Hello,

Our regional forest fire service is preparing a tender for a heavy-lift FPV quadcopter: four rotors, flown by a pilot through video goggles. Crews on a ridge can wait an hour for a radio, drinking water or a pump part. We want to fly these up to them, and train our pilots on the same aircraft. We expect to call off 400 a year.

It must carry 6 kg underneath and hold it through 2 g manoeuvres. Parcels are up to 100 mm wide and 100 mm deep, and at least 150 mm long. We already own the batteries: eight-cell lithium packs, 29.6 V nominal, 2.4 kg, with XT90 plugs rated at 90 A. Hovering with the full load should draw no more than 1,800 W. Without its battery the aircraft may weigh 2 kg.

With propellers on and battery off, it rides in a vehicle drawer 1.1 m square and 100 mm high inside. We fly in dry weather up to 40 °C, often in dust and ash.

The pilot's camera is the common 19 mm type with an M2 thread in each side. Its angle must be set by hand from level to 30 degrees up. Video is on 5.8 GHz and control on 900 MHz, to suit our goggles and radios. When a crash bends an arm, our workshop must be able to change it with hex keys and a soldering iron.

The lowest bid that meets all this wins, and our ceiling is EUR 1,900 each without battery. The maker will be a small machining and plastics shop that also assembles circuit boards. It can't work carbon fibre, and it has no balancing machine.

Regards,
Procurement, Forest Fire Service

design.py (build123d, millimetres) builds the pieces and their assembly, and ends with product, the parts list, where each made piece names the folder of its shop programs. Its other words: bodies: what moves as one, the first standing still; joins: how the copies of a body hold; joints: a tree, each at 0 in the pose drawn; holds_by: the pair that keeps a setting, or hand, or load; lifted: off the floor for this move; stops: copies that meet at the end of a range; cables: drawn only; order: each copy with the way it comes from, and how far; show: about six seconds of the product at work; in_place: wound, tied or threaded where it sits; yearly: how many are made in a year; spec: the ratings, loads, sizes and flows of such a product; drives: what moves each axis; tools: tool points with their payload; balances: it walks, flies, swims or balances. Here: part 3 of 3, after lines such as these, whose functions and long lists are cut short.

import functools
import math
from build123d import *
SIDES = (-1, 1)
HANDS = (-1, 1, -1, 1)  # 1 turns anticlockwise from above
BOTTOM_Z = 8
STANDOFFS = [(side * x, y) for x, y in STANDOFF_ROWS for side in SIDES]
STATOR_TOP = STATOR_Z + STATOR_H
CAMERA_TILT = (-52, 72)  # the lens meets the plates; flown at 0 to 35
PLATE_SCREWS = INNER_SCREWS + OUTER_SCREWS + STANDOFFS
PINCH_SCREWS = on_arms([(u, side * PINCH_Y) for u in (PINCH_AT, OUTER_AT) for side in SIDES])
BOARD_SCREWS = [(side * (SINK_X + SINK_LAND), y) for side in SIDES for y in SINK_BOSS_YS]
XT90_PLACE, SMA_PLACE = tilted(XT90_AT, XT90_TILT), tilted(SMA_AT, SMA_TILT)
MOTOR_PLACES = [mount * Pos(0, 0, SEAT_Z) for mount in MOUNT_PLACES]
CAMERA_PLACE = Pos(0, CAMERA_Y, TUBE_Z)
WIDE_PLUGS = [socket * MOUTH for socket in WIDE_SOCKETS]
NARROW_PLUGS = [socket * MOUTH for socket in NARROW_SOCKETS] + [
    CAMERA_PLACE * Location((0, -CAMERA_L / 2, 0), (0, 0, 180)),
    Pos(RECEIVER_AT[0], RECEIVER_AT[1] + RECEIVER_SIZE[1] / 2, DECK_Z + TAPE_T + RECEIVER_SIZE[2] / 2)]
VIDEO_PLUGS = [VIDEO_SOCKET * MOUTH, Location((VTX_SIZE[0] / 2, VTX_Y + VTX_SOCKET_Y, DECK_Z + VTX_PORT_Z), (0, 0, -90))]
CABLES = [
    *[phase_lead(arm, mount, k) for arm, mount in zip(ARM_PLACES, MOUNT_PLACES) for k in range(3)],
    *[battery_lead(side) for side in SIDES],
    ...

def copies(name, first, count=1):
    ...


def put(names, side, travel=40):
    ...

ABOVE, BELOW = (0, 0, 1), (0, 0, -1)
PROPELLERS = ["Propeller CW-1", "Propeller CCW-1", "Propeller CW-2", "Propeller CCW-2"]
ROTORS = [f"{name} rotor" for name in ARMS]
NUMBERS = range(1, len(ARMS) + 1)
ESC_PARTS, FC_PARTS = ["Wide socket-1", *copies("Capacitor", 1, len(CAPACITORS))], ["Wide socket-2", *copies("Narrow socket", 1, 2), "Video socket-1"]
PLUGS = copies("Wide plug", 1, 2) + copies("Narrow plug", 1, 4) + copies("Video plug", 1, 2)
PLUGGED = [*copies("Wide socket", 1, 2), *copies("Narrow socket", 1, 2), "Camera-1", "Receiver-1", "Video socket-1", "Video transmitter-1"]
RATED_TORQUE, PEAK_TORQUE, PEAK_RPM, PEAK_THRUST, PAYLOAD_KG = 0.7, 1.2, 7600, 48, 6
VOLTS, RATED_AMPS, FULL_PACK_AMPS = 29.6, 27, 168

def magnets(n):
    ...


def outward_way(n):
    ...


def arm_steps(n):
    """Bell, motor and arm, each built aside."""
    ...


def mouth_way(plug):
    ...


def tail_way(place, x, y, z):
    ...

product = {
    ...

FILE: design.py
    "joins": [
        *[join for n in NUMBERS for join in (
            [f"Bearing outer ring-{n}", f"Motor base-{n}", "press"], [f"Bearing outer ring-{n + 4}", f"Motor base-{n}", "press"],
            [f"Stator stack-{n}", f"Motor base-{n}", "glue"], [f"Motor shaft-{n}", f"Bell cap-{n}", "press"], [f"Flux ring-{n}", f"Bell cap-{n}", "glue"],
            [f"Shaft screw-{n}", f"Motor shaft-{n}", "glue"],  # removable thread lock, as on every screw in a tapped hole
            [f"Lead bush-{n}", f"Arm tube-{n}", "glue"], [f"Arm tube-{n}", f"Motor mount-{n}", "glue"],
            *[[magnet, f"Flux ring-{n}", "glue"] for magnet in magnets(n)])],
        *[[screw, "Camera-1", "glue"] for screw in copies("Camera screw", 1, 2)],  # removable thread lock on the pivots
        *[[washer, "Camera-1", "glue"] for washer in copies("Camera washer", 1, 2)],
        *[[pad, "Top plate-1", "glue"] for pad in copies("Battery pad", 1, 2)],
        *[[pad, "Bottom plate-1", "glue"] for pad in copies("Payload pad", 1, 4)],
        *[[pad, f"Heat sink-{n}", "glue"] for n in (1, 2) for pad in copies("Thermal pad", 4 * n - 3, 4)],
        ["Receiver tape-1", "Bottom plate-1", "glue"], ["Receiver-1", "Receiver tape-1", "glue"],
        *[[part, "Speed controller-1", "solder"] for part in ESC_PARTS],
        *[[part, "Flight controller-1", "solder"] for part in FC_PARTS],
        # JST SH plugs hold by their friction ribs, and pull out by hand
        *[[plug, socket, "press"] for plug, socket in zip(PLUGS, PLUGGED)],
        ["Battery strap-1", "Top plate-1", "tie"],  # it runs through two slots and its buckle, and closes by hook and loop
        *[[strap, web, "tie"] for strap in copies("Payload strap", 1, 2) for web in copies("Side web", 1, 2)],  # each end is wound round a lower chord, and closes by hook and loop
        ["Power plug-1", "Tail fitting-1", "snap"], ["Receiver antenna-1", "Tail fitting-1", "snap"],  # the cradle's arms spring aside; in the clips the dipole's soft sleeve gives
    ],

    "joints": [
        *[{"name": rotor, "type": "hinge", "on": "frame", "moves": rotor, "at": list((motor * Pos(0, 0, STATOR_TOP / 2)).position), "axis": [0, 0, hand]}
          for rotor, motor, hand in zip(ROTORS, MOTOR_PLACES, HANDS)],
        {"name": "camera tilt", "type": "hinge", "on": "frame", "moves": "camera", "at": list(CAMERA_PLACE.position), "axis": [1, 0, 0], "range": list(CAMERA_TILT), "lifted": True,
         "holds_by": ["Camera washer-1", "Camera cheek-1"]},
    ],
    "stops": [{"joint": "camera tilt", "at": at, "between": ["Camera-1", plate]} for at, plate in zip(CAMERA_TILT, ("Bottom plate-1", "Top plate-1"))],
    "drives": [{"joint": rotor, "by": [f"Stator stack-{n}", magnets(n)[0]], "rated": RATED_TORQUE, "peak": PEAK_TORQUE, "speed": PEAK_RPM * 6, "brake": False}
               for n, rotor in zip(NUMBERS, ROTORS)],
    "tools": [{"on": "Bottom plate-1", "at": [0, 0, BOTTOM_Z], "payload_kg": PAYLOAD_KG}],
    "balances": True,  # it flies
    "cables": CABLES,
    "order": [
        {"put": ["Bottom plate-1"]},
        put(copies("Inner clamp half", 1, 4) + copies("Outer clamp half", 1, 4) + copies("Standoff", 1, len(STANDOFFS)) + copies("Heat sink", 1, 2) + ["Video transmitter-1", "Receiver tape-1"], ABOVE),
        put(copies("Bottom screw", 1, len(PLATE_SCREWS)) + copies("Pin screw", 1, 4) + copies("Sink screw", 1, 4) + copies("Transmitter screw", 1, 4) + copies("Stack screw", 1, 4), BELOW, 30),
        put(copies("Stack nut", 1, 4) + copies("Thermal pad", 1, 8) + ["Receiver-1", "Lead saddle-1"], ABOVE),
        {"group": "speed controller", "steps": [{"put": ["Speed controller-1"]}, put(ESC_PARTS, ABOVE, 20), put(copies("Grommet", 1, 4), ABOVE, 10)]},
        put("@speed controller", ABOVE),
        put(copies("Board screw", 1, len(BOARD_SCREWS)) + ["Saddle cap-1"], ABOVE, 20),
        put("Saddle screw-1", ABOVE, 15),
        # the pinch screws stay a turn slack until their arm is in; the two rings then carry it
        put(copies("Inner clamp cap", 1, 4) + copies("Outer clamp cap", 1, 4), ABOVE),
        put(copies("Pinch screw", 1, len(PINCH_SCREWS)), BELOW, 25),
        *[step for n in NUMBERS for step in (*arm_steps(n), put(f"@arm {n}", outward_way(n), 70))],
        # levelling: the frame lies upside down with its four propeller seats weighted onto the flat rings of a jig, upright within 0.1 degrees,
        # while the pinch screws are drawn to 0.6 N m, which holds each arm with 10 N m; the phase leads are soldered before the webs close the waist
        *[put(f"Side web-{n}", (side, 0, 0), 20) for n, side in zip((1, 2), SIDES)],
        put(copies("Web foot screw", 1, 4), BELOW, 15),
        {"group": "flight controller", "steps": [{"put": ["Flight controller-1"]}, put(FC_PARTS, ABOVE, 10), put(copies("Grommet", 5, 4), ABOVE, 10)]},
        put("@flight controller", ABOVE),
        put(copies("Stack lock nut", 1, 4), ABOVE, 15),
        {"group": "camera", "steps": [{"put": ["Camera-1"]}, *[put(f"Camera {name}-{n}", (side, 0, 0), 12) for n, side in zip((1, 2), SIDES) for name in ("washer", "cheek", "screw")]]},
        put("@camera", ABOVE),
        *[put(name, mouth_way(plug), 4) for name, plug in zip(PLUGS, WIDE_PLUGS + NARROW_PLUGS + VIDEO_PLUGS)],
        {"group": "tail", "steps": [{"put": ["Tail fitting-1"]}, {"put": ["Receiver antenna-1"], "path": [[0, 0, 7], [0, -20, 0]]},
                                    put("Antenna jack-1", tail_way(SMA_PLACE, 0, 0, -1), 32), put("Jack nut-1", tail_way(SMA_PLACE, 0, 0, 1), 25)]},
        put("@tail", ABOVE),
        # the battery plug already hangs on its leads, and is passed up through the guide and the tail window as these come down
        put("Lead guide-1", ABOVE),
        {"group": "top", "steps": [{"put": ["Top plate-1"]}, put(copies("Battery pad", 1, 2), ABOVE, 12)]},
        {"put": ["@top"], "path": [[0, 0, 3], [0, 0, 60]]},
        put(copies("Top screw", 1, len(PLATE_SCREWS)) + copies("Pin screw", 5, 4) + copies("Web crown screw", 1, 4), ABOVE),
        put(copies("Payload pad", 1, 4), BELOW, 10),
        *[{"put": [strap], "in_place": "threaded"} for strap in ("Battery strap-1", *copies("Payload strap", 1, 2))],
        put(["Power plug-1", "Power pin-1", "Power pin-2"], tail_way(XT90_PLACE, 0, 1, 0), 20),
        *[put(f"Cradle screw-{n}", (side, 0, 0), 15) for n, side in zip((1, 2), SIDES)],
        put("Video antenna-1", tail_way(SMA_PLACE, 0, 0, 1), 20),
        # each propeller is first balanced on its bore to 0.5 g mm, by sanding the backs of the heavier blades
        put(PROPELLERS, ABOVE),
        put(copies("Propeller washer", 1, 4), ABOVE, 25),
        put(copies("Propeller nut", 1, 4), ABOVE, 25),  # 3.5 N m: 10 MPa in the hub, whose friction then passes 7 N m
    ],
    "show": [
        {"move": {"camera tilt": 25}, "seconds": 1},  # by hand, before the flight
        {"move": {rotor: 360 for rotor in ROTORS}, "seconds": 1.5},
        {"move": {rotor: 2520 for rotor in ROTORS}, "seconds": 3, "steady": True},
        {"move": {"camera tilt": 0, **{rotor: 2880 for rotor in ROTORS}}, "seconds": 1},
    ],
    "spec": {
        "grams": 1550,
        "volts": VOLTS,
        "watts": 1800,  # in loaded hover
        "loads": [*[{"on": f"Propeller washer-{n}", "newtons": PEAK_THRUST, "way": [0, 0, 1]} for n in (1, 3)],  # a front and a rear arm; the other two mirror them
                  {"on": "Bottom plate-1", "newtons": 2 * 9.81 * PAYLOAD_KG, "way": [0, 0, -1]}],  # the payload at 2 g
    },
}
